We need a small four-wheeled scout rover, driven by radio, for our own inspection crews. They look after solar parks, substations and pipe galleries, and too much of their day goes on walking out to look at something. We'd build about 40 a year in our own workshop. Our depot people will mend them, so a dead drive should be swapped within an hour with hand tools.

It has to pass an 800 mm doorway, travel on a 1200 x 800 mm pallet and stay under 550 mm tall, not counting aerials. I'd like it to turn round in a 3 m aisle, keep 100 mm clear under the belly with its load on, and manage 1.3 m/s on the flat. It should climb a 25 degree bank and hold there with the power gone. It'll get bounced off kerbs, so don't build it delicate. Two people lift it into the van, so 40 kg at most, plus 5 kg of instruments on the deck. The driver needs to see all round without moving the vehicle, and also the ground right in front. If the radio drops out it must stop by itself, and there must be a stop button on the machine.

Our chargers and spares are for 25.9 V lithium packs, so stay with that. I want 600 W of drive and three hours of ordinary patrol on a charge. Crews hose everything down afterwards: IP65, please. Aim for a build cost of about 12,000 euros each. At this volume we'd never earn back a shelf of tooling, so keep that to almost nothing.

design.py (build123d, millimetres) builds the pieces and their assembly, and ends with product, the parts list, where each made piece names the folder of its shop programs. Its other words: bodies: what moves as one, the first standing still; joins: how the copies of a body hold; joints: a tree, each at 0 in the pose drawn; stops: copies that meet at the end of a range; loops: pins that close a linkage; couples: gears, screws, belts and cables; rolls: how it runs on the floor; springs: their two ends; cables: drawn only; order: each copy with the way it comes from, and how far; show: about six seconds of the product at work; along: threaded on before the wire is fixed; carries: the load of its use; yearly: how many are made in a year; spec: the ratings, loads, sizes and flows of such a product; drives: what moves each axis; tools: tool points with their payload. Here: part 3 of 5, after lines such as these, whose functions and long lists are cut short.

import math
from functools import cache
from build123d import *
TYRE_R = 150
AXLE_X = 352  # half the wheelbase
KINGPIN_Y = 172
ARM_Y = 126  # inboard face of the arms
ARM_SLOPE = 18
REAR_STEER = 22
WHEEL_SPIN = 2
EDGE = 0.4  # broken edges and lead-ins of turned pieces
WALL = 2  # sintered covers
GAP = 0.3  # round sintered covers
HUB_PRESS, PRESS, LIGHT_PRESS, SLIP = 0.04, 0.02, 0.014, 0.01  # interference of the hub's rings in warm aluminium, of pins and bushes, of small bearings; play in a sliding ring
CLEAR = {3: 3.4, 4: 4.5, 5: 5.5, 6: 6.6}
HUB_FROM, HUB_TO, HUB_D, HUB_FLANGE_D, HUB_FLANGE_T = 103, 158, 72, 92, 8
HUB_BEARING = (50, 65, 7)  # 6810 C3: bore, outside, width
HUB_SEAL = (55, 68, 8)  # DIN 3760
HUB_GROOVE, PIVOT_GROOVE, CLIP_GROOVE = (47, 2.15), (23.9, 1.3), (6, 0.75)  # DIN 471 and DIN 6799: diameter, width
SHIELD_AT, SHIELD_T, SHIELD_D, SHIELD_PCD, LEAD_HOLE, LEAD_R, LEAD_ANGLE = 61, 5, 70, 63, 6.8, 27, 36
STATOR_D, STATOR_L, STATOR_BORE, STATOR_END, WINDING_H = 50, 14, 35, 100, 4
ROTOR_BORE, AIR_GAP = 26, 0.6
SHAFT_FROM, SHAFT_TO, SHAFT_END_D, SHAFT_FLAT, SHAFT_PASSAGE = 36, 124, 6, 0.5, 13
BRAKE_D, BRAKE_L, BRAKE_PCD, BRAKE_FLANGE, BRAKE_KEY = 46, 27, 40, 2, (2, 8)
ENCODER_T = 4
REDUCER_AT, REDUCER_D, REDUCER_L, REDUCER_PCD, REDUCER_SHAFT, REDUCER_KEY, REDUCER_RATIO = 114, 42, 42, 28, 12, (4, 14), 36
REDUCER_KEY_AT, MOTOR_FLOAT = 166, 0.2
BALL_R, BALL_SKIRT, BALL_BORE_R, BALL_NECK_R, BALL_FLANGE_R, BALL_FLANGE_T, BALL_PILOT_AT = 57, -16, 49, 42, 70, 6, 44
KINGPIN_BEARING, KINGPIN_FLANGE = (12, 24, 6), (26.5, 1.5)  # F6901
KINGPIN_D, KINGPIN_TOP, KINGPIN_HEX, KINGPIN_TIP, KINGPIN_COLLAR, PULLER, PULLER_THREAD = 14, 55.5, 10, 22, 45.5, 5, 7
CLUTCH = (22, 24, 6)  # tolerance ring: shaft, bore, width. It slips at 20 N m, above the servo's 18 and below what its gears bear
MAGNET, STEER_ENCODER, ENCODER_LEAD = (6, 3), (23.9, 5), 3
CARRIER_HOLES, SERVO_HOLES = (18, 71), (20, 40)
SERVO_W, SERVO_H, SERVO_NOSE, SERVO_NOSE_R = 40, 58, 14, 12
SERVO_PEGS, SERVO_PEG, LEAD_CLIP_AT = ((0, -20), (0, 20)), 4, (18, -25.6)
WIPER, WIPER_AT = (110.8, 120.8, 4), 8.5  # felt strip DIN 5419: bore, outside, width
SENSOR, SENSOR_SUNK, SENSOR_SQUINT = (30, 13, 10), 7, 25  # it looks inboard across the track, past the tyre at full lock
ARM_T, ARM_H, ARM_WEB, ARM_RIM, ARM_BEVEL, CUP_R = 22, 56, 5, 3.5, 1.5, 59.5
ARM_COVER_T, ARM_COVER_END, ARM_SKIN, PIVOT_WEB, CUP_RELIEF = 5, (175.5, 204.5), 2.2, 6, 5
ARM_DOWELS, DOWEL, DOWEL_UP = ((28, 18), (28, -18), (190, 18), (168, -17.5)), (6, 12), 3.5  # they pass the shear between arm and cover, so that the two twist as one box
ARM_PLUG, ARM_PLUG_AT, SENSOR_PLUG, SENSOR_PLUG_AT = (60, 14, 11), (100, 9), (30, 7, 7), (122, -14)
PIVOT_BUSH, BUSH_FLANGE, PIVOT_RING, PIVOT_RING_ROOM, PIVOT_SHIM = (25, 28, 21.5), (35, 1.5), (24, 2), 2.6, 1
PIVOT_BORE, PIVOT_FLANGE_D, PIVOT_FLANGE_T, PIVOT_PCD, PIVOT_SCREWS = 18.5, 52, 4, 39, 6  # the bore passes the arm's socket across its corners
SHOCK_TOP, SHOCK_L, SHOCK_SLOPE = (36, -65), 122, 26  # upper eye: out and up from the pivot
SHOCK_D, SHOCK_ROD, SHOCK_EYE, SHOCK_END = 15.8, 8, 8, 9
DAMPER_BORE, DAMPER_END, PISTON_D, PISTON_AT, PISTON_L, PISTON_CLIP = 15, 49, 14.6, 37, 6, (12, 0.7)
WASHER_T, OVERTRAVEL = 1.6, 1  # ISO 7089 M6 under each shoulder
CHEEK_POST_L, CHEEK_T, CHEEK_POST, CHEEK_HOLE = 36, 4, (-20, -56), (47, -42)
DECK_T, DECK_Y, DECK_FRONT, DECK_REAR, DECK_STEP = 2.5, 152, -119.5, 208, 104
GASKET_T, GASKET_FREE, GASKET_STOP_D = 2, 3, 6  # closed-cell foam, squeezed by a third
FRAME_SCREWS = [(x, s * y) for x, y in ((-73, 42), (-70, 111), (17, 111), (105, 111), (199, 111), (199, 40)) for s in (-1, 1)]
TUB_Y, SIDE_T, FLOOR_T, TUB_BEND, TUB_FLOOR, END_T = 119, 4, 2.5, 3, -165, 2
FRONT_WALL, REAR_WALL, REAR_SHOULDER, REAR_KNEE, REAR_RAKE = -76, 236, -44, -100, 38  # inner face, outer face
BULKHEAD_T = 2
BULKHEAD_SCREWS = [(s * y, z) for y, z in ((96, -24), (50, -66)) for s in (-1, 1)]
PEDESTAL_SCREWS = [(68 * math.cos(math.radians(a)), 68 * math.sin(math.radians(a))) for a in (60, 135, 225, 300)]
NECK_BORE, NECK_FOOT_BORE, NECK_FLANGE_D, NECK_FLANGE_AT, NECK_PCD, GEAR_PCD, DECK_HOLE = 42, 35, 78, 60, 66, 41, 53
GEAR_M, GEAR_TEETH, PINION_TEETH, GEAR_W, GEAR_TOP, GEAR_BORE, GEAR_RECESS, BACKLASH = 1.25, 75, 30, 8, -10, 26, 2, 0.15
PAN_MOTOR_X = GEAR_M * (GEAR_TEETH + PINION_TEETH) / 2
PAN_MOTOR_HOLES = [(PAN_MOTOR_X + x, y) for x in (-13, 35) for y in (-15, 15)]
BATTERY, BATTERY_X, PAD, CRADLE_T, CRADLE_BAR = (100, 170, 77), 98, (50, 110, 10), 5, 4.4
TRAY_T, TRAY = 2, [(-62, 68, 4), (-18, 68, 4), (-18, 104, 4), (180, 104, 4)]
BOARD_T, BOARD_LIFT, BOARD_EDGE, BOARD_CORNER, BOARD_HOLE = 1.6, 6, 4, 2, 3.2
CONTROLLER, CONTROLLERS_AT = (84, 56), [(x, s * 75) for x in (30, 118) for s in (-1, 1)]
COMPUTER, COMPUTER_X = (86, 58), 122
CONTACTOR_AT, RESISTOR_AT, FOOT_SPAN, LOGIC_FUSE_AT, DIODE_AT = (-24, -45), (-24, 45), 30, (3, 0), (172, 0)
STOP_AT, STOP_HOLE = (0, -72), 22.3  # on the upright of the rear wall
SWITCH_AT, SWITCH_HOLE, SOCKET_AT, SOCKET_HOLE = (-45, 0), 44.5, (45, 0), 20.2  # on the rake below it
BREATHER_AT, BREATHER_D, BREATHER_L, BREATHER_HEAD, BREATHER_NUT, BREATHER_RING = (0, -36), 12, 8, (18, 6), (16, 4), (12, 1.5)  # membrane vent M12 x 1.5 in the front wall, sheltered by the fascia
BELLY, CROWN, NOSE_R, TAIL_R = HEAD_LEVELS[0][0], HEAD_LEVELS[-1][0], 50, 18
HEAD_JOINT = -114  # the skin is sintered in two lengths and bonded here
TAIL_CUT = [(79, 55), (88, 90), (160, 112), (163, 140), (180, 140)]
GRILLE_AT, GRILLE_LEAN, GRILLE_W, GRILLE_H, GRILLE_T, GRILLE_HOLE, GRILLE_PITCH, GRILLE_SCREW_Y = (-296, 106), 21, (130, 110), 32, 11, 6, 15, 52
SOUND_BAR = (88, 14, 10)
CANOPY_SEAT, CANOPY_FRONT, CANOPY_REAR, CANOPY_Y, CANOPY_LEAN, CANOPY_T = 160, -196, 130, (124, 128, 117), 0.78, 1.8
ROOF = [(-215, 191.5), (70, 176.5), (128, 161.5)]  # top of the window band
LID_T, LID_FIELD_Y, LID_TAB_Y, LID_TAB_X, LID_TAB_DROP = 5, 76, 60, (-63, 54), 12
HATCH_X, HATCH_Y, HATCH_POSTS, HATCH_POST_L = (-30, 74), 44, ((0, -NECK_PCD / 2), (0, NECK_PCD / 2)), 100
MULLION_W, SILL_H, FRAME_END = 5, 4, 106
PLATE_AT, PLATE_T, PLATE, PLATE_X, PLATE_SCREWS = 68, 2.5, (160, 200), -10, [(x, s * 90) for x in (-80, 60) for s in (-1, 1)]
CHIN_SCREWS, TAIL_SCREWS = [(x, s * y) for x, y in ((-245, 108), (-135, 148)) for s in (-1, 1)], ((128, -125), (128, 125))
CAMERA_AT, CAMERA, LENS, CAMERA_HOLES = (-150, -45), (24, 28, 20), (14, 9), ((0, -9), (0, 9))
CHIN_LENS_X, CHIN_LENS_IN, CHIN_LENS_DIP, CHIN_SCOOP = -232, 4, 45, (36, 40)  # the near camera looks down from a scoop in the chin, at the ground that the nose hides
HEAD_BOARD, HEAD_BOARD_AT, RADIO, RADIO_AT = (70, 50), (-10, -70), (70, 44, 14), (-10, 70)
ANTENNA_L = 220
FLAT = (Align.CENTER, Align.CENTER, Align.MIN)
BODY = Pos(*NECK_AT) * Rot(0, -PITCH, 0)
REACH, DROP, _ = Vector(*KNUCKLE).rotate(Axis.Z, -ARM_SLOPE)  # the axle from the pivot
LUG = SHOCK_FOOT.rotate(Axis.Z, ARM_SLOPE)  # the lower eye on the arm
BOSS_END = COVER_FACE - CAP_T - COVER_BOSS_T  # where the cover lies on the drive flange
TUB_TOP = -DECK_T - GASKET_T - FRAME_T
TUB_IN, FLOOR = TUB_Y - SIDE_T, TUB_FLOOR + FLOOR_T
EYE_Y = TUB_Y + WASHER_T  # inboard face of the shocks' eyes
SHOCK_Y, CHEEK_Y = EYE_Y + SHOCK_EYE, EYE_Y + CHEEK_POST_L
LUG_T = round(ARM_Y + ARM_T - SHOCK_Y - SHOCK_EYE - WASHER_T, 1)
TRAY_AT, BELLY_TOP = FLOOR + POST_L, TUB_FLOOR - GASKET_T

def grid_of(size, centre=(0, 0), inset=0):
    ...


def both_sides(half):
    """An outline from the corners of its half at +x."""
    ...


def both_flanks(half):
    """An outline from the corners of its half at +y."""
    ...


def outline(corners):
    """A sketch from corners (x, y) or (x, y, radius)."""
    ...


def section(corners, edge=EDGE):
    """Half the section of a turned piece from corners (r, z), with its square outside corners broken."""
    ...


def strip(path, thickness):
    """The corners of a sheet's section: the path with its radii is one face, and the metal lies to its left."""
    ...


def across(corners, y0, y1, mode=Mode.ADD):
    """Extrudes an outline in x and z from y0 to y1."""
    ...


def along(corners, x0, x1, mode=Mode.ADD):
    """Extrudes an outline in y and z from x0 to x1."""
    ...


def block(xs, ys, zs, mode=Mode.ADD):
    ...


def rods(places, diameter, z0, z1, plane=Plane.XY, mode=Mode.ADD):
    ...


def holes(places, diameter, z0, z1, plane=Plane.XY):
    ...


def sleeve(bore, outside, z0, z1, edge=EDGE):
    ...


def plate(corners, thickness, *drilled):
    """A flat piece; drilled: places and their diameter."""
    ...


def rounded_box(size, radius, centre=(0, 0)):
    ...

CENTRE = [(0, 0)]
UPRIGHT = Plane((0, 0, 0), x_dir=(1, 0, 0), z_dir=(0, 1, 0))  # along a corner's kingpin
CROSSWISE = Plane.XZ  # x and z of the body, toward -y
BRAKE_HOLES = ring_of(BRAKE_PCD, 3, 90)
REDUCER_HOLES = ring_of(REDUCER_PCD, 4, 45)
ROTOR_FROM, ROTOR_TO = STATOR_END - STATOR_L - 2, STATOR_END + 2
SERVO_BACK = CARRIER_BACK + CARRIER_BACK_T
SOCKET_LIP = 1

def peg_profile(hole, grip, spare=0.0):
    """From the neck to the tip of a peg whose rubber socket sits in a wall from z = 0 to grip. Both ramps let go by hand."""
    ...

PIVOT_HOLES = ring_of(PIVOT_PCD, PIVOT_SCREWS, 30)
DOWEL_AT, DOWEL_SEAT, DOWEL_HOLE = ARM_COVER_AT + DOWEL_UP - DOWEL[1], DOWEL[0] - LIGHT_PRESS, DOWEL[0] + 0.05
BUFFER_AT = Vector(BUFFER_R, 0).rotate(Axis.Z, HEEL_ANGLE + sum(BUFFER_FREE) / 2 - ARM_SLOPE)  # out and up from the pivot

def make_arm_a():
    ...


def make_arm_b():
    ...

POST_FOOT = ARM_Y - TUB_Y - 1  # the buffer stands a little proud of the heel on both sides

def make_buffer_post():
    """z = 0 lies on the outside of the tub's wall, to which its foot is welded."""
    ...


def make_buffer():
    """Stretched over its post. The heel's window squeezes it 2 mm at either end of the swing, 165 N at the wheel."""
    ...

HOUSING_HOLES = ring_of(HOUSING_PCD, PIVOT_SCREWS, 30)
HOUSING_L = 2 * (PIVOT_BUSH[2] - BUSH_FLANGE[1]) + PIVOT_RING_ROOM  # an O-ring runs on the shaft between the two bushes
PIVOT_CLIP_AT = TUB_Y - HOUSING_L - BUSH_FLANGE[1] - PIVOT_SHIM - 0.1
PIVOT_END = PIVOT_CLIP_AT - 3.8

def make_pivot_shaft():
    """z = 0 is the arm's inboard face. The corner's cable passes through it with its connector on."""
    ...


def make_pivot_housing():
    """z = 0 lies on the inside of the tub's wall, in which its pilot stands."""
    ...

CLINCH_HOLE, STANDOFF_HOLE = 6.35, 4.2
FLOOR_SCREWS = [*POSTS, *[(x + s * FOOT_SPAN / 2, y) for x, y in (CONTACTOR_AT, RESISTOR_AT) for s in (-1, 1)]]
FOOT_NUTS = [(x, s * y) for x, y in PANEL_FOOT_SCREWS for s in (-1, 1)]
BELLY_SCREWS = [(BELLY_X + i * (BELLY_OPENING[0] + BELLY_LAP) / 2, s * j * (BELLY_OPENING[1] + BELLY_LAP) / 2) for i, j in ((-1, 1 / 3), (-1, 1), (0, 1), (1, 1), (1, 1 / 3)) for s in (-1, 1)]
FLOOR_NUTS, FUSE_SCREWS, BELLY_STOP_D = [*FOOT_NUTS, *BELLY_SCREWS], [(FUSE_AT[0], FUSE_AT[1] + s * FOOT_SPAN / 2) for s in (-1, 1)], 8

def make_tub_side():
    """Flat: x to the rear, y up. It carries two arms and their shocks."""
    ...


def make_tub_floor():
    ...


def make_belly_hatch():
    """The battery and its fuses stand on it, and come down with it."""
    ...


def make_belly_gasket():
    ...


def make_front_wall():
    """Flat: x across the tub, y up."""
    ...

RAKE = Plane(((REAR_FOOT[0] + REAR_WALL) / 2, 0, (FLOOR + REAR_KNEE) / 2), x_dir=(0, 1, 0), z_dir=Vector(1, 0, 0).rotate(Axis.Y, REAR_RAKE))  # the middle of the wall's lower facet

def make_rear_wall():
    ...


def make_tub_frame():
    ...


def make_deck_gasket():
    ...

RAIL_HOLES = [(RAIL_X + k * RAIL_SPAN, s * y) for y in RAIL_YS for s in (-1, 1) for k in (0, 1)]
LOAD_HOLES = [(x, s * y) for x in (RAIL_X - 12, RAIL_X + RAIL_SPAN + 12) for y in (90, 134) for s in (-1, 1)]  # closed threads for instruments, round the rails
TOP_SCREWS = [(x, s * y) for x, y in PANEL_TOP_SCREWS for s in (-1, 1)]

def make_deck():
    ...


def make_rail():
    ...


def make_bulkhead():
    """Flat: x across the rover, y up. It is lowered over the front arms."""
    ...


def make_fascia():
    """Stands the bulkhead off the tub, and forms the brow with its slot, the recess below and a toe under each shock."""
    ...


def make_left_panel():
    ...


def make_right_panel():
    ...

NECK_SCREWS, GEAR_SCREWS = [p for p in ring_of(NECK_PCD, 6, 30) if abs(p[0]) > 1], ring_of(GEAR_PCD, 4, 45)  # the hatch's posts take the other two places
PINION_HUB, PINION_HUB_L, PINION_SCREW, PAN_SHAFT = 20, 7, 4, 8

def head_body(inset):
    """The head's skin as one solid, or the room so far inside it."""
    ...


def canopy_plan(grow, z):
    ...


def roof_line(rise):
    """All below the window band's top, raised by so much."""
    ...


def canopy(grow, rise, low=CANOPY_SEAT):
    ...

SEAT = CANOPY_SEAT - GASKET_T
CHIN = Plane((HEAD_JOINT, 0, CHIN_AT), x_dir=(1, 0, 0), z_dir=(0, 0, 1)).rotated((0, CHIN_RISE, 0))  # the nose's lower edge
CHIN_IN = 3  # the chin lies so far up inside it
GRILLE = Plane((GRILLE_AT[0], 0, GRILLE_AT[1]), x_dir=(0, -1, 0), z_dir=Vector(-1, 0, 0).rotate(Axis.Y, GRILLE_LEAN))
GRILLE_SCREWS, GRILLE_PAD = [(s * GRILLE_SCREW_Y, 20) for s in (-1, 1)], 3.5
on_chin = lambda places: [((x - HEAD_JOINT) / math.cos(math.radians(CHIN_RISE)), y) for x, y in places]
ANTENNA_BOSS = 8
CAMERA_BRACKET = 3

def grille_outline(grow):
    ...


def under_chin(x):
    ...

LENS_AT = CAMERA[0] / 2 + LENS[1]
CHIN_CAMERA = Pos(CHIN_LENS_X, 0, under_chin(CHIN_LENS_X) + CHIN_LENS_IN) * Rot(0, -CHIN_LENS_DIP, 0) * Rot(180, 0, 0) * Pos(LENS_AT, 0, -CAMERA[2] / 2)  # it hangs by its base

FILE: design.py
def make_chin():
    """Closes the nose from below, and the mouth behind it."""
    on_camera = lambda x, z: tuple((CHIN_CAMERA * Pos(x, 0, z)).position)[::2]
    lip, half = CHIN_LENS_X - CHIN_SCOOP[0], CHIN_SCOOP[1] / 2
    scoop = [on_camera(-LENS_AT, 2), on_camera(-LENS_AT, CAMERA[2] + 6), (lip - 6, under_chin(lip) - 2), (lip - 6, under_chin(lip) - 1.5)]
    with BuildPart() as hood:  # the scoop's walls, the collar round the lens and the camera's bracket
        across([(lip - 4, under_chin(lip - 4) + 0.5), (lip - 4, under_chin(lip - 4) + WALL), on_camera(-LENS_AT - 1, -0.5), on_camera(4 - LENS_AT, -CAMERA_BRACKET), on_camera(4 - LENS_AT, CAMERA[2] + 6), (lip, under_chin(lip) - 2)],
               -half - WALL, half + WALL)
        across([on_camera(x, z) for x, z in ((3 - LENS_AT, 0), (CAMERA[0] / 2, 0), (CAMERA[0] / 2, -CAMERA_BRACKET), (3 - LENS_AT, -CAMERA_BRACKET))], -CAMERA[1] / 2, CAMERA[1] / 2)
        split(bisect_by=CHIN.offset(CHIN_IN + 0.5))
    with BuildPart() as chin:
        across(strip([(-300, under_chin(-300)), (-101, under_chin(-101), 3), (-101, BELLY)], WALL), -180, 180)
        add(head_body(WALL + 0.5), mode=Mode.INTERSECT)
        add(hood.part)
        across(scoop, -half, half, Mode.SUBTRACT)
        holes([(0, CAMERA[2] / 2)], LENS[0] + GAP, -LENS_AT - 5, 0, Plane(CHIN_CAMERA * Plane.YZ.location))
        holes(CAMERA_HOLES, CLEAR[3], -CAMERA_BRACKET, 0, Plane(CHIN_CAMERA))
        extrude(GRILLE * grille_outline(5), -GRILLE_T - GRILLE_PAD - 0.5, mode=Mode.SUBTRACT)
        holes(on_chin(CHIN_SCREWS), 4, 0, 10, CHIN)
    return chin.part


TAIL_Y, TAIL_REAR, TAIL_FLOOR, TAIL_TOP = 163.5, 165, BELLY + 2, 142


def make_tail():
    plan = lambda inset: outline(both_flanks([(70 - inset, TAIL_Y - inset), (TAIL_REAR - inset, TAIL_Y - inset, TAIL_R - 4 - inset)]))
    (x0, z0), (x1, z1) = TAIL_CUT[:2]
    with BuildPart() as tail:
        extrude(Plane.XY.offset(TAIL_FLOOR) * plan(0), TAIL_TOP - TAIL_FLOOR, dir=(0, 0, 1))
        fillet(tail.faces().sort_by(Axis.Z)[0].edges().filter_by(lambda e: e.center().X > 75), 4)
        extrude(Plane.XY.offset(TAIL_FLOOR + WALL) * plan(2.4), TAIL_TOP, dir=(0, 0, 1), mode=Mode.SUBTRACT)
        across([(x0 + 0.5, z0), (x1 + 0.5, z1), (x1 + 2, z1 + 5), (144, 112), (152, TAIL_TOP), (175, TAIL_TOP), (175, z0)], -180, 180, Mode.INTERSECT)
        for s in (-1, 1):
            for x in (108, 142):
                block((x - 1.5, x + 1.5), (s * (TAIL_Y - 1.3), s * TAIL_Y), (84, 125), Mode.SUBTRACT)
        holes(TAIL_SCREWS, 4, TAIL_FLOOR, TAIL_FLOOR + WALL)
    return tail.part


def make_grille():
    """Drawn on its face; the sound bar lies behind its holes."""
    with BuildPart() as grille:
        extrude(grille_outline(0), GRILLE_T, dir=(0, 0, -1))
        fillet(grille.faces().sort_by(Axis.Z)[-1].edges(), 1.5)
        for count, y in ((7, 11), (6, 22.5)):
            holes([((k - (count - 1) / 2) * GRILLE_PITCH, y) for k in range(count)], GRILLE_HOLE, -GRILLE_T, 0)
        holes(GRILLE_SCREWS, 2.3, -GRILLE_T, -3)
    return grille.part


def make_head_gasket():
    with BuildPart() as gasket:
        extrude(Plane.XY.offset(-CANOPY_SEAT) * canopy_plan(1.5, CANOPY_SEAT), GASKET_FREE)
        extrude(Plane.XY.offset(-CANOPY_SEAT) * canopy_plan(-7, CANOPY_SEAT), GASKET_FREE, mode=Mode.SUBTRACT)
    return gasket.part


HATCH_BOSS_D, HATCH_RING = 12, 1.5  # an O-ring seals each of the hatch's bosses in the lid
CANOPY_IN = CANOPY_T * math.hypot(1, CANOPY_LEAN)


def make_window_band():
    with BuildPart() as band:
        add(canopy(0, 0))
        add(canopy(-CANOPY_IN, -CANOPY_T, CANOPY_SEAT - 1), mode=Mode.SUBTRACT)
        holes(HATCH_POSTS, HATCH_BOSS_D + 1, CANOPY_SEAT, 200)
    return band.part


ROOF_SLOPE = math.degrees(math.atan2(ROOF[0][1] - ROOF[1][1], ROOF[1][0] - ROOF[0][0]))
ROOF_PLANE = Plane((0, 0, ROOF[1][1] + ROOF[1][0] * math.tan(math.radians(ROOF_SLOPE)))).rotated((0, ROOF_SLOPE, 0))


def lid_reach(lower):
    """All that the lid covers, with its three tabs; the window frame reaches lower."""
    (x0, x1), z = LID_TAB_X, lambda x: ROOF_PLANE.origin.Z - x * math.tan(math.radians(ROOF_SLOPE))
    low = LID_TAB_DROP + lower
    with BuildPart() as reach:
        block((-215, 150), (-150, 150), (CANOPY_SEAT + 2.5, 210))
        across(roof_line(-0.5 - lower), -150, 150, Mode.SUBTRACT)
        across([(x0 - 12 - lower, z(x0) + 2), (x0 - lower / 2, z(x0) - low), (x1 + lower, z(x1) - low), (x1 + lower, z(x1) + 2)], -150, 150)
        along(both_sides([(LID_TAB_Y + 8 + lower, z(-170) + 2), (LID_TAB_Y + lower / 2, z(-170) - low + 4)]), -215, -150)
    return reach.part


def make_window_frame():
    """The dark edging under the lid, with three mullions on a sill."""
    with BuildPart() as bars:
        add(lid_reach(2.5))
        block((-215, 150), (-150, 150), (CANOPY_SEAT + 0.5, CANOPY_SEAT + SILL_H))
        block((-215, -150), (-MULLION_W / 2, MULLION_W / 2), (CANOPY_SEAT + 0.5, 200))
        block((HEAD_JOINT - MULLION_W / 2, HEAD_JOINT + MULLION_W / 2), (-150, 150), (CANOPY_SEAT + 0.5, 200))
        split(bisect_by=Plane.YZ.offset(FRAME_END), keep=Keep.BOTTOM)
    with BuildPart() as frame:
        add(canopy(1.7, 0))
        add(canopy(0.1, 5, CANOPY_SEAT - 1), mode=Mode.SUBTRACT)
        add(bars.part, mode=Mode.INTERSECT)
    return frame.part


def hatch_outline(grow):
    return outline(rounded_box((HATCH_X[1] - HATCH_X[0] + 2 * grow, 2 * (HATCH_Y + grow)), 18 + grow, (sum(HATCH_X) / 2, 0)))


def make_lid():
    with BuildPart() as lid:
        add(canopy(4.6, LID_T))
        fillet([e for e in lid.edges() if e.center().Z > ROOF[2][1] + 3 and e.bounding_box().min.Z > CANOPY_SEAT + 0.1 and abs(e.center().X - ROOF[1][0]) + abs(e.center().Y) > 40], 3)
        add(canopy(1.8, 0.12, CANOPY_SEAT - 1), mode=Mode.SUBTRACT)
        add(lid_reach(0), mode=Mode.INTERSECT)
        with BuildPart(mode=Mode.PRIVATE) as field:  # sunk between two long shoulders, round the hatch's rim
            extrude(ROOF_PLANE.offset(WALL) * outline(rounded_box((255, 2 * LID_FIELD_Y), 6, (-25, 0))), 10, dir=ROOF_PLANE.z_dir)
            extrude(ROOF_PLANE * hatch_outline(6), 20, dir=ROOF_PLANE.z_dir, mode=Mode.SUBTRACT)
        add(field.part, mode=Mode.SUBTRACT)
        extrude(ROOF_PLANE.offset(2) * hatch_outline(GAP), 10, dir=ROOF_PLANE.z_dir, mode=Mode.SUBTRACT)
        holes(HATCH_POSTS, HATCH_BOSS_D + 1.6 * HATCH_RING, CANOPY_SEAT, 200)
    return lid.part


HATCH_FOOT = PLATE_AT + PLATE_T + HATCH_POST_L
HATCH_SEAT = HATCH_FOOT + 9


def make_hatch():
    """The louvred panel in the lid; its two screws draw lid and window band down on the gasket."""
    with BuildPart() as hatch:
        extrude(ROOF_PLANE.offset(2) * hatch_outline(0), 3, dir=ROOF_PLANE.z_dir)
        for x in (20, 48):
            extrude(ROOF_PLANE.offset(3.3) * outline(rounded_box((14, 60), 3, (x, 0))), 3, dir=ROOF_PLANE.z_dir, mode=Mode.SUBTRACT)
        rods(HATCH_POSTS, HATCH_BOSS_D, HATCH_FOOT, ROOF_PLANE.origin.Z + 3)
        holes(HATCH_POSTS, CLEAR[4], HATCH_FOOT, 200)
        holes(HATCH_POSTS, 8.5, HATCH_SEAT, 200)
    return hatch.part


HEAD_FEET = grid_of(HEAD_BOARD, HEAD_BOARD_AT, BOARD_EDGE)
RADIO_SCREWS = [(RADIO_AT[0] + s * 25, RADIO_AT[1]) for s in (-1, 1)]


def make_head_plate():
    with BuildPart() as sheet:
        add(plate(rounded_box(PLATE, 8, (PLATE_X, 0)), PLATE_T, (CENTRE, NECK_BORE + 4.3), ([*NECK_SCREWS, *HATCH_POSTS], CLEAR[4]), (PLATE_SCREWS, 4), (HEAD_FEET, STANDOFF_HOLE), (RADIO_SCREWS, CLEAR[3])))
        for size, at in (((32, 110), (-66, 0)), ((20, 80), (53, 0)), ((48, 32), HEAD_BOARD_AT), ((36, 32), RADIO_AT)):
            extrude(outline(rounded_box(size, 6, at)), PLATE_T, dir=(0, 0, 1), mode=Mode.SUBTRACT)
    return sheet.part


# ======== Bought parts, to their catalogue sizes
SOCKET_HEADS = {3: (5.5, 3, 2.5), 4: (7, 4, 3), 5: (8.5, 5, 4)}  # ISO 4762: across, high, key
BUTTON_HEADS = {3: (5.7, 1.65, 2), 4: (7.6, 2.2, 2.5), 5: (9.5, 2.75, 3)}  # ISO 7380
PAN_HEADS = {2.9: (5.5, 2.4), 3.5: (6.6, 2.9)}


def hexagon(flats, z0, z1, mode=Mode.ADD):
    with BuildSketch(Plane.XY.offset(z0), mode=Mode.PRIVATE) as six:
        RegularPolygon(flats / 2, 6, major_radius=False)
    extrude(six.sketch, z1 - z0, dir=(0, 0, 1), mode=mode)


def turned(corners, edge=0):
    with BuildPart() as part:
        revolve(section(corners, edge), Axis.Z)
    return part.part


def keyed_screw(d, length, head, high, key):
    with BuildPart() as screw:
        revolve(section([(0, -length), (0.38 * d, -length), (d / 2, 0.12 * d - length), (d / 2, 0), *head, (0, high)], 0), Axis.Z)
        hexagon(key, 0.45 * high, high, Mode.SUBTRACT)
    return screw.part


@cache
def make_socket_screw(d, length):
    across_head, high, key = SOCKET_HEADS[d]
    return keyed_screw(d, length, [(across_head / 2, 0), (across_head / 2, 0.9 * high), (0.45 * across_head, high)], high, key)


@cache
def make_button_screw(d, length):
    across_head, high, key = BUTTON_HEADS[d]
    return keyed_screw(d, length, [(across_head / 2, 0), (across_head / 2, 0.15 * high), (0.42 * across_head, 0.55 * high), (0.22 * across_head, high)], high, key)


@cache
def make_tapping_screw(d, length):
    across_head, high = PAN_HEADS[d]
    with BuildPart() as screw:
        revolve(section([(0, -length), (0.1 * d, -length), (d / 2, 0.8 * d - length), (d / 2, 0), (across_head / 2, 0), (across_head / 2, 0.58 * high), (0.34 * across_head, high), (0, high)], 0), Axis.Z)
        block((-d / 2, d / 2), (-0.4, 0.4), (high / 2, high), Mode.SUBTRACT)
        block((-0.4, 0.4), (-d / 2, d / 2), (high / 2, high), Mode.SUBTRACT)
    return screw.part


def make_set_screw():
    with BuildPart() as screw:
        revolve(section([(0, -6), (1.55, -6), (2, -5.5), (2, 0), (0, 0)], 0), Axis.Z)
        hexagon(2, -2.3, 0, Mode.SUBTRACT)
    return screw.part


def make_shoulder_screw(length):
    with BuildPart() as screw:  # ISO 7379
        revolve(section([(0, -11), (2.4, -11), (3, -10.4), (3, -2.6), (2.3, -2.6), (2.3, 0), (SHOCK_EYE / 2, 0), (SHOCK_EYE / 2, length), (6.5, length), (6.5, length + 5), (6, length + 5.5), (0, length + 5.5)], 0), Axis.Z)
        hexagon(4, length + 2.2, length + 5.5, Mode.SUBTRACT)
    return screw.part


def make_nut(high):
    with BuildPart() as nut:
        hexagon(10, 0, high)
        holes(CENTRE, 6, 0, high)
    return nut.part


def make_dowel():
    r, length = DOWEL[0] / 2, DOWEL[1]  # ISO 2338
    return turned([(0, 0), (r - 0.6, 0), (r, 0.6), (r, length - 0.6), (r - 0.6, length), (0, length)])


def make_washer():
    return sleeve(6.4, 12, 0, WASHER_T, 0)


CLINCH_THREAD = 7

def make_clinch_nut():
    return turned([(2, -0.9), (CLINCH_HOLE / 2, -0.9), (CLINCH_HOLE / 2, 0), (3.95, 0), (3.95, 2.3), (2.6, 2.3), (2.6, 10.3), (0, 10.3), (0, CLINCH_THREAD), (2, CLINCH_THREAD)])


def make_standoff():
    return sleeve(3, STANDOFF_HOLE, 0, TRAY_T + BOARD_LIFT, 0)


def make_post(length, stud=0):
    with BuildPart() as post:
        hexagon(7, 0, length)
        holes(CENTRE, 4, length - 10, length)
        if stud:
            rods(CENTRE, 4, -stud, 0)
        else:
            holes(CENTRE, 4, 0, 10)
    return post.part


def make_spacer(length):
    return sleeve(SHOCK_EYE + 0.2, 13, 0, length, 0)


BONDED_SEAL, POST_SEAL = (4.1, 8, 1), (6.7, 11, 1)


def make_bonded_seal(size):
    bore, outside, ring, lip = size[0] / 2, size[1] / 2, size[2], 0.12  # the rubber lip stands proud of its steel ring on both faces
    return turned([(bore, -lip), (bore + 1, -lip), (bore + 1, 0), (outside, 0), (outside, ring), (bore + 1, ring), (bore + 1, ring + lip), (bore, ring + lip)])


def make_gasket_stop(outside):
    return sleeve(4.2, outside, 0, GASKET_T, 0)


SPRING_PIN_D = 4  # nominal diameter: that of the drilled hole
SPRING_PIN_L = 24  # length
SPRING_PIN_WALL = 0.8  # wall thickness
SPRING_PIN_CHAMFER = 0.75  # length of the tapered ends
SPRING_PIN_SLOT = 0.48  # slot width, fitted


def make_spring_pin_pin():
    with BuildPart() as pin:
        with Locations((0, 0, -SPRING_PIN_L / 2)):
            Cylinder(SPRING_PIN_D / 2, SPRING_PIN_L)
            chamfer(pin.edges().filter_by(GeomType.CIRCLE), SPRING_PIN_CHAMFER, 0.5 * SPRING_PIN_WALL)
            Cylinder(SPRING_PIN_D / 2 - SPRING_PIN_WALL, SPRING_PIN_L, mode=Mode.SUBTRACT)
        with Locations((0, -SPRING_PIN_D / 2, -SPRING_PIN_L / 2)):
            Box(SPRING_PIN_SLOT, SPRING_PIN_D, SPRING_PIN_L, mode=Mode.SUBTRACT)
    return pin.part


def make_key(size):
    with BuildPart() as key:  # DIN 6885 A
        with BuildSketch():
            SlotOverall(size[1], size[0])
        extrude(amount=size[0])
    return key.part


def make_circlip(groove, thickness, lug, back, gap):
    with BuildPart() as ring:  # DIN 471
        with BuildSketch():
            with Locations((0, 0.2 * back)):
                Circle(groove / 2 + 0.8 * back)
            Rectangle(gap + 9, groove / 2 + lug, align=(Align.CENTER, Align.MAX))
            Circle(groove / 2 + lug, mode=Mode.INTERSECT)
            Circle(groove / 2, mode=Mode.SUBTRACT)
            Rectangle(gap, groove, align=(Align.CENTER, Align.MAX), mode=Mode.SUBTRACT)
        extrude(amount=thickness)
    return ring.part


def make_e_clip():
    groove, (outside, thickness) = CLIP_GROOVE[0], PISTON_CLIP  # DIN 6799
    with BuildPart() as clip:
        add(sleeve(groove, outside, 0, thickness, 0))
        extrude(outline(both_sides([(0.44 * groove, 0), (0.44 * groove, -groove / 4), (0.63 * groove, -groove - 1)])), thickness, dir=(0, 0, 1), mode=Mode.SUBTRACT)
    return clip.part


def make_pivot_bush():
    """z = 0 is the underside of its flange."""
    bore, body, flange, end = PIVOT_BUSH[0] / 2, (PIVOT_BUSH[1] + 2 * PRESS) / 2, BUSH_FLANGE[0] / 2, BUSH_FLANGE[1] - PIVOT_BUSH[2]
    return turned([(bore, end), (body - 0.5, end), (body, end + 1), (body, 0), (flange, 0), (flange, BUSH_FLANGE[1]), (bore + 0.5, BUSH_FLANGE[1]), (bore, BUSH_FLANGE[1] - 0.5)])


def make_pivot_shim():
    return sleeve(PIVOT_BUSH[0] + 0.1, BUSH_FLANGE[0], 0, PIVOT_SHIM, 0)  # DIN 988


def make_clutch_ring():
    return sleeve(CLUTCH[0] - 3 * PRESS, CLUTCH[1] + 3 * PRESS, BALL_BORE_R + 0.2, BALL_BORE_R + 0.2 + CLUTCH[2], 0)


def make_wiper():
    return sleeve(*WIPER[:2], 0, WIPER[2], 0)


def make_steering_encoder():
    return turned([(0, 0), (STEER_ENCODER[0] / 2, 0), (STEER_ENCODER[0] / 2, STEER_ENCODER[1]), (0, STEER_ENCODER[1])], 0.3)


P_CLIP_D, P_CLIP_W, P_CLIP_T, P_CLIP_BEND, P_CLIP_HOLE, P_CLIP_HOLE_AT, P_CLIP_END = 6, 10, 1.2, 1, 4.4, 11, 16
P_CLIP_GRIP = 2 * P_CLIP_T + 0.2


def make_lead_clip():
    """Its lower leg lies on z = 0, and the cable runs along y."""
    r, bend = (P_CLIP_D + P_CLIP_T) / 2, P_CLIP_BEND + P_CLIP_T / 2
    middle, upper = r + P_CLIP_T / 2, P_CLIP_GRIP - P_CLIP_T / 2
    fall = math.asin((middle - upper - bend) / (r + bend))
    knee, angle = (r + bend) * math.cos(fall), math.degrees(fall)
    with BuildPart() as band:
        with BuildLine(Plane.XZ) as path:
            Line((P_CLIP_END, P_CLIP_T / 2), (0, P_CLIP_T / 2))
            CenterArc((0, middle), r, -90, -270 - angle)
            CenterArc((knee, upper + bend), bend, 180 - angle, 90 + angle)
            Line((knee, upper), (P_CLIP_END, upper))
        with BuildSketch(Plane(origin=(P_CLIP_END, 0, P_CLIP_T / 2), x_dir=(0, 1, 0), z_dir=(-1, 0, 0))):
            Rectangle(P_CLIP_W, P_CLIP_T)
        sweep(path=path.line)
        holes([(P_CLIP_HOLE_AT, 0)], P_CLIP_HOLE, -1, 5)
        fillet(band.edges().filter_by(Axis.Z).group_by(Axis.X)[-1], 0.4 * P_CLIP_W)
    return band.part


def make_inner_ring(size):
    return sleeve(size[0], size[0] + 0.32 * (size[1] - size[0]), 0, size[2], 0.2)


def make_outer_ring(size, flange=None):
    with BuildPart() as ring:
        add(sleeve(size[0] + 0.32 * (size[1] - size[0]) + 0.5, size[1], 0, size[2], 0.2))
        if flange:
            add(sleeve(size[1] - 1, flange[0], size[2] - flange[1], size[2], 0))
    return ring.part


def ball_track(size, play):
    """The ring that a bearing's balls sweep."""
    bore, outside, width = size
    return Solid.make_torus(bore / 2 + 0.18 * (outside - bore), width / 4 + play, Plane.XY.offset(width / 2))


def make_kingpin_inner_ring():
    """With its balls, which carry the thrust to the outer ring."""
    with BuildPart() as ring:
        add(make_inner_ring(KINGPIN_BEARING))
        add(ball_track(KINGPIN_BEARING, 0))
    return ring.part


def make_kingpin_outer_ring():
    with BuildPart() as ring:
        add(make_outer_ring(KINGPIN_BEARING, KINGPIN_FLANGE))
        add(ball_track(KINGPIN_BEARING, 0.05), mode=Mode.SUBTRACT)
    return ring.part


def make_hub_seal():
    bore, outside, width = HUB_SEAL[0] / 2, HUB_SEAL[1] / 2 + 0.12, HUB_SEAL[2]  # its rubber case is oversize
    return turned([(bore + 1, 0), (outside, 0), (outside, width), (outside - 1.5, width), (outside - 1.5, 1.5), (bore + 2.5, 1.5), (bore + 2.5, width - 1), (bore + 1, width - 1), (bore - 0.2, width - 2.5), (bore + 1, 3)])


def make_o_ring(bore, cord):
    with BuildPart() as ring:
        Torus((bore + cord) / 2, cord / 2)
    return ring.part


WINDING_D = (STATOR_BORE + 2.6, STATOR_D - 3.2)
LEADS_R = sum(WINDING_D) / 4


def make_stator():
    with BuildPart() as stack:
        add(sleeve(STATOR_BORE, STATOR_D, 0, STATOR_L, 0))
        with PolarLocations(STATOR_BORE / 2, 18):
            Box(2.4, 1.2, STATOR_L, align=FLAT, mode=Mode.SUBTRACT)
    return stack.part


def make_windings():
    with BuildPart() as windings:
        for z in (-WINDING_H, STATOR_L):
            add(sleeve(*WINDING_D, z, z + WINDING_H, 1))
    return windings.part


def make_hall_board():
    return sleeve(STATOR_BORE + 0.8, WINDING_D[1], STATOR_L + WINDING_H, STATOR_L + WINDING_H + 1.2, 0)


def make_rotor():
    with BuildPart() as rotor:
        add(sleeve(ROTOR_BORE, STATOR_BORE - 2 * AIR_GAP, ROTOR_FROM, ROTOR_TO, 0))
        with Locations((0, 0, ROTOR_FROM)), PolarLocations(STATOR_BORE / 2 - AIR_GAP, 20):
            Box(4, 0.5, ROTOR_TO - ROTOR_FROM, align=FLAT, mode=Mode.SUBTRACT)
    return rotor.part


BRAKE_DISC, BRAKE_HUB = 4, 10.5


def make_brake_body():
    """Flange, sleeves, armature and coil; z runs from the face that it is bolted by."""
    with BuildPart() as body:
        rods(CENTRE, BRAKE_D, 0, BRAKE_FLANGE)
        rods(BRAKE_HOLES, 5, 0, BRAKE_L)
        rods(CENTRE, BRAKE_D, BRAKE_FLANGE + BRAKE_DISC + 0.2, BRAKE_L)
        holes(CENTRE, BRAKE_HUB + 1, 0, BRAKE_L)
        holes(BRAKE_HOLES, 3.2, 0, BRAKE_L)
    return body.part


def make_brake_disc():
    low = BRAKE_FLANGE + 0.1
    with BuildPart() as disc:
        rods(CENTRE, BRAKE_PCD - 7, low, low + BRAKE_DISC)
        rods(CENTRE, BRAKE_HUB, low, low + BRAKE_KEY[1])
        holes(CENTRE, SHAFT_END_D, 0, BRAKE_L)
        block((-BRAKE_KEY[0] / 2, BRAKE_KEY[0] / 2), (0, SHAFT_END_D / 2 + 1), (0, BRAKE_L), Mode.SUBTRACT)
    return disc.part


def make_encoder():
    with BuildPart() as encoder:
        rods(CENTRE, BRAKE_D, BRAKE_L, BRAKE_L + ENCODER_T)
        holes(CENTRE, 9, BRAKE_L, BRAKE_L + 2)
        holes(BRAKE_HOLES, 3.2, 0, BRAKE_L + ENCODER_T)
    return encoder.part


def make_magnet():
    return turned([(0, 0), (MAGNET[0] / 2, 0), (MAGNET[0] / 2, MAGNET[1]), (0, MAGNET[1])], 0.2)


REDUCER_THREAD = 10


def make_reducer_housing():
    with BuildPart() as housing:
        add(sleeve(REDUCER_SHAFT + 0.2, REDUCER_D, REDUCER_AT, REDUCER_AT + REDUCER_L))
        holes(REDUCER_HOLES, 3, REDUCER_AT, REDUCER_AT + REDUCER_THREAD)
    return housing.part


def make_reducer_sun():
    bore = SHAFT_END_D / 2
    with BuildPart() as sun:
        add(sleeve(SHAFT_END_D, REDUCER_SHAFT, REDUCER_AT + 1, SHAFT_TO + 1, 0))
        block((-2, 2), (bore - SHAFT_FLAT, bore + 0.5), (REDUCER_AT + 1, SHAFT_TO + 1))
    return sun.part


KEY_FLOOR = REDUCER_SHAFT / 2 - 2.5


def make_reducer_output():
    with BuildPart() as shaft:
        add(turned([(0, SHAFT_TO + 1.1), (REDUCER_SHAFT / 2 - 0.01, SHAFT_TO + 1.1), (REDUCER_SHAFT / 2 - 0.01, BOSS_END - 1), (0, BOSS_END - 1)], EDGE))
        with BuildSketch(Plane.YZ.offset(KEY_FLOOR)):
            with Locations((0, REDUCER_KEY_AT)):
                SlotOverall(*REDUCER_KEY[::-1], rotation=90)
        extrude(amount=3, mode=Mode.SUBTRACT)
    return shaft.part


SERVO_OUT_D, SERVO_THREAD, FLANK_THREAD = 18, 9, 6.5


def make_servo_case():
    with BuildPart() as case:
        along(rounded_box((SERVO_H, SERVO_NOSE - SERVO_BACK), 5.5, (0, (SERVO_NOSE + SERVO_BACK) / 2)), -SERVO_W / 2, SERVO_W / 2)
        across(both_sides([(SERVO_W / 2, SERVO_BACK), (SERVO_W / 2, SERVO_NOSE, SERVO_NOSE_R)]), -SERVO_H, SERVO_H, Mode.INTERSECT)
        rods(SERVO_PEGS, SERVO_PEG - 0.03, SERVO_BACK - 4, SERVO_BACK)
        holes(CENTRE, SERVO_OUT_D + 0.2, KINGPIN_TIP - 3, SERVO_H / 2, UPRIGHT)
        holes(grid_of(SERVO_HOLES), 4, SERVO_BACK, SERVO_BACK + SERVO_THREAD)
        for s in (-1, 1):
            holes([LEAD_CLIP_AT], 4, s * SERVO_W / 2, s * (SERVO_W / 2 - FLANK_THREAD), Plane.YZ)
    return case.part


def make_servo_output():
    top = SERVO_H / 2 + 0.5
    with BuildPart() as output:
        revolve(section([(0, KINGPIN_TIP - 3), (SERVO_OUT_D / 2, KINGPIN_TIP - 3), (SERVO_OUT_D / 2, top), (KINGPIN_HEX / 2 + 1.2, top), (KINGPIN_HEX / 2 - 0.3, top - 1.5), (0, top - 1.5)], 0), Axis.Z)
        hexagon(KINGPIN_HEX + 0.05, KINGPIN_TIP - 0.5, SERVO_H, Mode.SUBTRACT)
    return output.part


def make_range_sensor():
    return plate(rounded_box([v + GAP - 0.1 for v in SENSOR[:2]], 2), SENSOR[2])


WORM_BOX, WORM_END, WORM_MOTOR, WORM_OUT = (58, 40, 33), 18, (31.5, 52), 17.5
WORM_HOLES = [(PAN_MOTOR_X - x, y) for x, y in PAN_MOTOR_HOLES]


def make_pan_gearbox():
    with BuildPart() as box:
        extrude(outline(rounded_box(WORM_BOX[:2], 3, (WORM_END - WORM_BOX[0] / 2, 0))), WORM_BOX[2], dir=(0, 0, -1))
        rods(CENTRE, 13, 0, 1)
        holes(CENTRE, PAN_SHAFT + 0.1, -WORM_BOX[2], 1)
        holes(WORM_HOLES, 4, -6, 0)
    return box.part


def make_pan_motor():
    back = WORM_END - WORM_BOX[0]
    with BuildPart() as motor:
        rods([(0, -WORM_BOX[2] / 2)], WORM_MOTOR[0], back - WORM_MOTOR[1], back, Plane.YZ)
        for y in (-10.4, 10.4):
            block((back - WORM_MOTOR[1] - 8, back - WORM_MOTOR[1]), (y - 0.25, y + 0.25), (-WORM_BOX[2] / 2 - 1.4, -WORM_BOX[2] / 2 + 1.4))
    return motor.part


def make_pan_shaft():
    with BuildPart() as shaft:
        add(turned([(0, -WORM_BOX[2]), (PAN_SHAFT / 2, -WORM_BOX[2]), (PAN_SHAFT / 2, WORM_OUT), (0, WORM_OUT)], EDGE))
        block((PAN_SHAFT / 2 - 1, PAN_SHAFT), (-PAN_SHAFT, PAN_SHAFT), (WORM_OUT - 14, WORM_OUT), Mode.SUBTRACT)
    return shaft.part


READER_Y, READER_T = 31, 5


def make_pan_encoder_ring():
    return sleeve(HUB_BEARING[0] + 0.07, 68, GEAR_TOP, GEAR_TOP + 1.5, 0)


def make_pan_encoder_reader():
    return plate(rounded_box((14, 8), 1, (0, READER_Y)), READER_T)


def make_grommet(cable, hole, panel):
    bore, neck, lip = cable / 2, hole / 2 + 0.1, hole / 2 + 1.5
    return turned([(bore, -panel - 2.5), (neck - 0.7, -panel - 2.5), (neck + 0.6, -panel - 0.5), (neck + 0.6, -panel), (neck, -panel), (neck, 0), (lip, 0), (lip, 1.5, 1), (bore, 1.5)])


def make_bore_grommet(cable, hole):
    """A rubber sleeve that is pushed into a bore, up to its collar at z = 0."""
    bore, body = cable / 2, hole / 2 + 0.3
    return turned([(bore, -7), (body - 0.8, -7), (body, -5), (body, 0), (body + 1.5, 0), (body + 1.5, 1.5, 1), (bore, 1.5)])


def make_peg_socket(hole, grip):
    neck = hole / 2 + 0.1
    return turned([*peg_profile(hole, grip, 0.3), (0, grip + 7), (neck - 0.8, grip + 7), (neck + 0.6, grip + 0.8), (neck + 0.6, grip), (neck, grip), (neck, 0), (neck + 1.4, 0), (neck + 1.4, -SOCKET_LIP)])


SLIP_RING_D, SLIP_RING_AT, SLIP_RING_TO, SLIP_ROTOR_D, SLIP_ROTOR_AT = 22, 42, 78, 8, 34


def make_slip_ring_housing():
    with BuildPart() as housing:
        rods(CENTRE, SLIP_RING_D, SLIP_RING_AT, SLIP_RING_TO)
        holes(CENTRE, SLIP_ROTOR_D + 0.1, SLIP_RING_AT, SLIP_RING_AT + 10)
    return housing.part


def make_slip_ring_rotor():
    return turned([(0, SLIP_ROTOR_AT), (SLIP_ROTOR_D / 2, SLIP_ROTOR_AT), (SLIP_ROTOR_D / 2, SLIP_RING_AT + 10), (0, SLIP_RING_AT + 10)])


def make_plug_half(size):
    return plate(rounded_box((size[0] / 2, size[1]), 2), size[2])


BLADE_FUSE, DIODE, BATTERY_PLUG = (14, 34, 14), (18, 30, 8), (16, 28, 22)


def make_module(size):
    return plate(rounded_box(size[:2], 2), size[2])


def make_battery():
    return plate(rounded_box(BATTERY[:2], 3), BATTERY[2])


FEET = [(s * FOOT_SPAN / 2, 0) for s in (-1, 1)]
CONTACTOR, FUSE, RESISTOR = (42, 40, 48), (56, 22, 24), (42, 26, 12)


def floor_unit(size):
    with BuildPart() as unit:
        add(plate(rounded_box(size[:2], 4), size[2]))
        holes(FEET, 4, 0, 8)
        rods(FEET, 8, size[2], size[2] + 5)
    return unit.part


def make_contactor():
    return floor_unit(CONTACTOR)


def make_fuse():
    return floor_unit(FUSE)


def make_brake_resistor():
    return floor_unit(RESISTOR)  # the tub is its heat sink


def make_computer():
    with BuildPart() as computer:
        add(plate(rounded_box(COMPUTER, 3), BOARD_T, (grid_of(COMPUTER, inset=BOARD_EDGE), 3.2)))
        block((-28, 28), (-22, 22), (BOARD_T, 8))
        for k in range(8):
            block((-28, 28), (6 * k - 22, 6 * k - 20), (8, 20))
        block((-COMPUTER[0] / 2, -29), (-18, 18), (BOARD_T, 15))
    return computer.part


PANEL_UNIT_D, PANEL_UNIT_DEEP, NECK_END, LATCH_AT, LATCH = 22, 47, -19, (-15.5, -14), 0.5


def make_switch_body():
    """Collar and threaded neck of a switch for a 22 mm hole; z = 0 is the panel's front. The contact block latches in the neck's groove."""
    neck, (low, high) = PANEL_UNIT_D / 2, LATCH_AT
    return turned([(0, NECK_END), (neck - 1, NECK_END), (neck, NECK_END + 2), (neck, low), (neck - LATCH, low), (neck - LATCH, high), (neck, high), (neck, 0), (14.75, 0), (14.75, 11, 1.2), (9.15, 11), (9.15, 4), (0, 4)])


def knob_stem(play):
    return turned([(0, -4 - play), (6 + play, -4 - play), (6 + play, -2 + play), (4 + play, -2 + play), (4 + play, 4), (0, 4)])


ISOLATOR_D, ISOLATOR_DEEP, ISOLATOR_STUDS, STUD_L = 44, 42, ((-11, 0), (11, 0)), 14


def make_isolator_body():
    """z = 0 is the panel's front, on which its flange seals."""
    r = ISOLATOR_D / 2
    with BuildPart() as body:
        add(turned([(0, -ISOLATOR_DEEP), (r - 1, -ISOLATOR_DEEP, 2), (r - 1, -14), (r, -13), (r, 0), (r + 4, 0), (r + 4, 4, 1.5), (0, 4)]))
        add(knob_stem(0.1), mode=Mode.SUBTRACT)
        rods(ISOLATOR_STUDS, 6, -ISOLATOR_DEEP - STUD_L, -ISOLATOR_DEEP)
        rods(ISOLATOR_STUDS, 11, -ISOLATOR_DEEP - 8, -ISOLATOR_DEEP)
    return body.part


def make_isolator_nut():
    return sleeve(ISOLATOR_D, ISOLATOR_D + 10, -END_T - 6, -END_T)


def make_switch_contacts():
    neck, (low, high) = PANEL_UNIT_D / 2 + 0.05, LATCH_AT
    with BuildPart() as contacts:
        add(turned([(neck, NECK_END), (neck + 1, NECK_END), (neck + 1, high - 0.1), (neck, high - 0.1), (neck - LATCH, low + 0.5), (neck - LATCH, low + 0.05), (neck, low + 0.05)]))
        for size in ((3, 30), (30, 3)):  # four latches
            block((-size[0] / 2, size[0] / 2), (-size[1] / 2, size[1] / 2), (NECK_END, 0), Mode.SUBTRACT)
        block((-14.75, 14.75), (-14.75, 14.75), (-25, NECK_END))
        block((-10, 10), (-19, 19), (-PANEL_UNIT_DEEP, -25))
    return contacts.part


def make_switch_nut():
    return sleeve(PANEL_UNIT_D, 29, -END_T - 6, -END_T)


def make_stop_head():
    return turned([(0, 10), (9, 10), (9, 20), (20, 20, 1.5), (20, 39, 9), (0, 39)])


def make_isolator_knob():
    with BuildPart() as knob:
        add(knob_stem(0))
        rods(CENTRE, 34, 4, 9)
        extrude(Plane.XY.offset(9) * outline(rounded_box((42, 8), 3)), 14, dir=(0, 0, 1))
    return knob.part


def make_charge_socket():
    return turned([(0, -END_T - 13.5), (10, -END_T - 13.5), (10, -END_T - 2.5), (12, -END_T - 2.5), (12, -END_T), (10, -END_T), (10, 11), (8.5, 11), (8.5, 0), (0, 0)])


def make_socket_nut():
    with BuildPart() as nut:
        hexagon(23, 0, 2)
        holes(CENTRE, 20, 0, 2)
    return nut.part


def make_socket_cap():
    return turned([(10, 5), (12, 5), (12, 14), (0, 14), (0, 11), (10, 11)], EDGE)


def make_breather():
    """Its membrane passes air and keeps water out, so the tub holds no vacuum as it cools. z = 0 is the wall's outer face."""
    (flats, high), (bore, cord) = BREATHER_HEAD, BREATHER_RING
    with BuildPart() as breather:
        hexagon(flats, 0, high)
        add(sleeve(bore, bore + 4, 0, 0.8 * cord, 0), mode=Mode.SUBTRACT)
        rods(CENTRE, BREATHER_D, -BREATHER_L, 0)
        holes(CENTRE, BREATHER_D / 2, -BREATHER_L, high / 2)
    return breather.part


def make_breather_nut():
    flats, high = BREATHER_NUT
    with BuildPart() as nut:
        hexagon(flats, -END_T - high, -END_T)
        holes(CENTRE, BREATHER_D, -END_T - high, -END_T)
    return nut.part


def make_camera():
    with BuildPart() as camera:
        add(plate(rounded_box(CAMERA[:2], 2), CAMERA[2]))
        rods([(0, CAMERA[2] / 2)], LENS[0], -LENS_AT, 0, Plane.YZ)
        holes(CAMERA_HOLES, 3, 0, 6.5)
    return camera.part


def make_sound_bar():
    return plate(rounded_box([v + GAP - 0.1 for v in SOUND_BAR[:2]], 2), SOUND_BAR[2])


def make_radio():
    with BuildPart() as radio:
        add(plate(rounded_box(RADIO[:2], 3), RADIO[2]))
        holes([(x - RADIO_AT[0], 0) for x, _ in RADIO_SCREWS], 3, 0, 7)
    return radio.part


SMA = 6.35  # 1/4-36 UNS


def make_antenna():
    return turned([(0, -ANTENNA_BOSS - 4), (SMA / 2, -ANTENNA_BOSS - 4), (SMA / 2, 0), (5, 0), (5, 1.5), (4.1, 4), (2.6, ANTENNA_L, 2), (0, ANTENNA_L)])


def make_antenna_nut():
    with BuildPart() as nut:
        hexagon(8, -ANTENNA_BOSS - 2, -ANTENNA_BOSS)
        holes(CENTRE, SMA, -ANTENNA_BOSS - 2, 0)
    return nut.part


# ======== Where the copies stand
CORNER_NAMES = ("front left", "front right", "rear left", "rear right")
SIGNS = [(end, side) for end in (-1, 1) for side in (-1, 1)]
HANDS = [end * side for end, side in SIGNS]  # the side of a corner on which its arm lies
CORNERS = [Plane((end * AXLE_X, side * KINGPIN_Y, TYRE_R), x_dir=(-side, 0, 0), z_dir=(0, side, 0)).location for end, side in SIGNS]
STEERED = [corner * Rot(0, REAR_STEER * (end > 0), 0) for corner, (end, _) in zip(CORNERS, SIGNS)]
WHEELS = [at * Rot(0, 0, WHEEL_SPIN) for at in STEERED]
PIVOTS = [corner * Pos(hand * REACH, -DROP, -KINGPIN_Y) for corner, hand in zip(CORNERS, HANDS)]  # z from the rover's middle
ARMS = [pivot * Pos(0, 0, ARM_Y) * Rot(0, 0, hand * ARM_SLOPE) for pivot, hand in zip(PIVOTS, HANDS)]
OVER = Rot(0, 180, 0)
UP, DOWN = UPRIGHT.location, Rot(0, 0, 180) * UPRIGHT.location  # along the two kingpins
NECK_HUB = BODY * Pos(0, 0, HUB_TO) * Rot(180, 0, 0)
WORM = BODY * Pos(PAN_MOTOR_X, 0, 0) * OVER
PINION = BODY * Pos(PAN_MOTOR_X, 0, GEAR_TOP - GEAR_W) * Rot(0, 0, 180)
SWITCHES = [BODY * Plane.YZ.offset(REAR_WALL).location * Pos(*STOP_AT), *[BODY * RAKE.location * Pos(*at) for at in (SWITCH_AT, SOCKET_AT)]]
FRONT = BODY * Plane.YZ.location
BREATHER_SEAT = FRONT * Pos(*BREATHER_AT, FRONT_WALL - END_T) * OVER
BOARDS_AT, HEAD_BOARD_Z = TRAY_AT + TRAY_T + BOARD_LIFT, PLATE_AT + TRAY_T + BOARD_LIFT
CONTROLLERS = [BODY * Pos(x, y, BOARDS_AT) * Rot(0, 0, 180 * (y > 0)) for x, y in CONTROLLERS_AT]
SEAL_T, BELLY_FACE = BONDED_SEAL[2], BELLY_TOP - FLOOR_T
DRIVE_CAPS = [steered * Rot(0, 0, (180 - 2 * LEAD_ANGLE) * (hand < 0)) for steered, hand in zip(STEERED, HANDS)]
LEAD_CLIPS = [corner * Plane((hand * SERVO_W / 2, *LEAD_CLIP_AT), x_dir=(0, 0, 1), z_dir=(hand, 0, 0)).location for corner, hand in zip(CORNERS, HANDS)]  # at the screw, on the arm's side
CAMERAS = [BODY * Pos(*CAMERA_AT, SEAT), BODY * CHIN_CAMERA]


def from_pivot(k, place, y):
    """A place out and up from the pivot of corner k, so far from the rover's middle."""
    return PIVOTS[k] * Pos(-HANDS[k] * place[0], place[1], y)


def on_arm(k, x, y, z):
    return ARMS[k] * Pos(-HANDS[k] * x, y, z)


SHOCKS = [from_pivot(k, SHOCK_TOP, SHOCK_Y) * Rot(0, 0, hand * (90 + SHOCK_SLOPE)) * Rot(90, 0, 0) * Rot(0, 180, 0) for k, hand in enumerate(HANDS)]
EYES = [from_pivot(k, SHOCK_TOP, EYE_Y) for k in range(4)]
CHEEK_POSTS = [from_pivot(k, CHEEK_POST, EYE_Y) for k in (2, 3)]
LOWER_EYES = [on_arm(k, LUG.X, LUG.Y, ARM_T - LUG_T - WASHER_T) for k in range(4)]
CHEEKS = [PIVOTS[k] * (Pos(0, 0, CHEEK_Y) if HANDS[k] < 0 else Pos(0, 0, CHEEK_Y + CHEEK_T) * OVER) for k in (2, 3)]
RINGS = [corner * Rot(0, 0, 180 * (hand > 0)) for corner, hand in zip(CORNERS, HANDS)]  # their x points away from the arm


def each(frames, heights=(0,), places=CENTRE, turn=Location()):
    """Every place, at every height, in every frame."""
    return [frame * Pos(x, y, z) * turn for frame in frames for z in heights for x, y in places]


def kingpins(frames, height):
    return [frame * way * Pos(0, 0, height) for frame in frames for way in (UP, DOWN)]


def copies(piece, frames):
    return [frame * piece for frame in frames]


if __name__ == "__main__":
    hubs, body = [*WHEELS, NECK_HUB], [BODY]
    spindles, stators, brakes = [*STEERED, NECK_HUB], each(STEERED, [STATOR_END], turn=OVER), each(STEERED, [SHIELD_AT], turn=OVER)
    buffers = [from_pivot(k, (BUFFER_AT.X, BUFFER_AT.Y), TUB_Y) for k in range(4)]
    assembly = Compound(children=[
        *copies(make_tub_floor(), each(body, [TUB_FLOOR])),  # Tub floor
        *copies(make_tub_side(), each([BODY * CROSSWISE.location], (TUB_IN, -TUB_Y))),  # Tub side
        *copies(make_front_wall(), each([FRONT], [FRONT_WALL - END_T])),  # Front wall
        *copies(make_rear_wall(), body),  # Rear wall
        *copies(make_tub_frame(), each(body, [TUB_TOP])),  # Tub frame
        *copies(make_clinch_nut(), each(body, [FLOOR], FLOOR_NUTS)),  # Floor nut
        *copies(make_clinch_nut(), each([FRONT], [FRONT_WALL], BULKHEAD_SCREWS)),  # Wall nut
        *copies(make_belly_gasket(), each(body, [BELLY_TOP])),  # Belly gasket
        *copies(make_gasket_stop(BELLY_STOP_D), each(body, [BELLY_TOP], BELLY_SCREWS)),  # Belly stop
        *copies(make_belly_hatch(), each(body, [BELLY_FACE])),  # Belly hatch
        *copies(make_button_screw(4, 12), each(body, [BELLY_FACE - SEAL_T], BELLY_SCREWS, OVER)),  # Belly screw
        *copies(make_deck_gasket(), each(body, [-DECK_T - GASKET_FREE])),  # Deck gasket
        *copies(make_gasket_stop(GASKET_STOP_D), each(body, [-DECK_T - GASKET_T], FRAME_SCREWS)),  # Gasket stop
        *copies(make_clinch_nut(), each(body, [-DECK_T], LOAD_HOLES, OVER)),  # Deck nut
        *copies(make_deck(), each(body, [-DECK_T])),  # Deck
        *copies(make_bonded_seal(BONDED_SEAL), [*each(body, [TUB_FLOOR], FLOOR_SCREWS, OVER), *each(body, places=FRAME_SCREWS), *each(body, [-DECK_T], [*RAIL_HOLES, *PEDESTAL_SCREWS], OVER), *each(body, [HATCH_SEAT], HATCH_POSTS), *each(body, [BELLY_FACE], [*BELLY_SCREWS, *FUSE_SCREWS], OVER)]),  # Screw seal
        *copies(make_button_screw(4, 10), each(body, [SEAL_T], FRAME_SCREWS)),  # Deck screw
        *copies(make_rail(), each(body, places=RAIL_HOLES[::2])),  # Rail
        *copies(make_button_screw(4, 8), each(body, [-DECK_T - SEAL_T], RAIL_HOLES, OVER)),  # Rail screw
        *copies(make_fascia(), body),  # Fascia
        *copies(make_bulkhead(), each([FRONT], [DECK_FRONT - BULKHEAD_T])),  # Bulkhead
        *copies(make_socket_screw(4, 50), each([FRONT], [DECK_FRONT - BULKHEAD_T], BULKHEAD_SCREWS, OVER)),  # Bulkhead screw
        *copies(make_left_panel(), body),  # Left panel
        *copies(make_right_panel(), body),  # Right panel
        *copies(make_tapping_screw(3.5, 13), each(body, places=TOP_SCREWS)),  # Panel top screw
        *copies(make_button_screw(4, 10), each(body, [TUB_FLOOR - 3], FOOT_NUTS, OVER)),  # Panel foot screw

        *copies(make_pivot_housing(), each(PIVOTS, [TUB_IN])),  # Pivot housing
        *copies(make_button_screw(4, 10), each(PIVOTS, [TUB_Y], HOUSING_HOLES)),  # Housing screw
        *copies(make_pivot_bush(), [pivot * place for pivot in PIVOTS for place in (Pos(0, 0, TUB_Y - HOUSING_L) * OVER, Pos(0, 0, TUB_Y))]),  # Pivot bush
        *copies(make_o_ring(*PIVOT_RING), each(PIVOTS, [TUB_Y - HOUSING_L / 2])),  # Pivot ring
        *copies(make_pivot_shaft(), ARMS),  # Pivot shaft
        *copies(make_pivot_shim(), each(PIVOTS, [PIVOT_CLIP_AT])),  # Pivot shim
        *copies(make_circlip(PIVOT_GROOVE[0], 1.2, 4.4, 3, 4.2), each(PIVOTS, [PIVOT_CLIP_AT - 1.2])),  # Pivot circlip

        *copies(make_bore_grommet(8, PIVOT_BORE), each(PIVOTS, [PIVOT_END], turn=OVER)),  # Pivot grommet
        *copies(make_buffer_post(), buffers),  # Buffer post
        *copies(make_buffer(), each(buffers, [POST_FOOT])),  # Buffer
        *copies(make_arm_a(), ARMS[1:3]),  # Arm A
        *copies(make_arm_b(), ARMS[::3]),  # Arm B
        *copies(make_socket_screw(4, 10), each(ARMS, [PIVOT_WEB], PIVOT_HOLES)),  # Pivot screw
        *copies(make_dowel(), [on_arm(k, x, y, DOWEL_AT) for k in range(4) for x, y in ARM_DOWELS]),  # Cover dowel
        *copies(make_plug_half(ARM_PLUG), [on_arm(k, ARM_PLUG_AT[0] - ARM_PLUG[0] / 4, ARM_PLUG_AT[1], ARM_WEB) for k in range(4)]),  # Arm socket
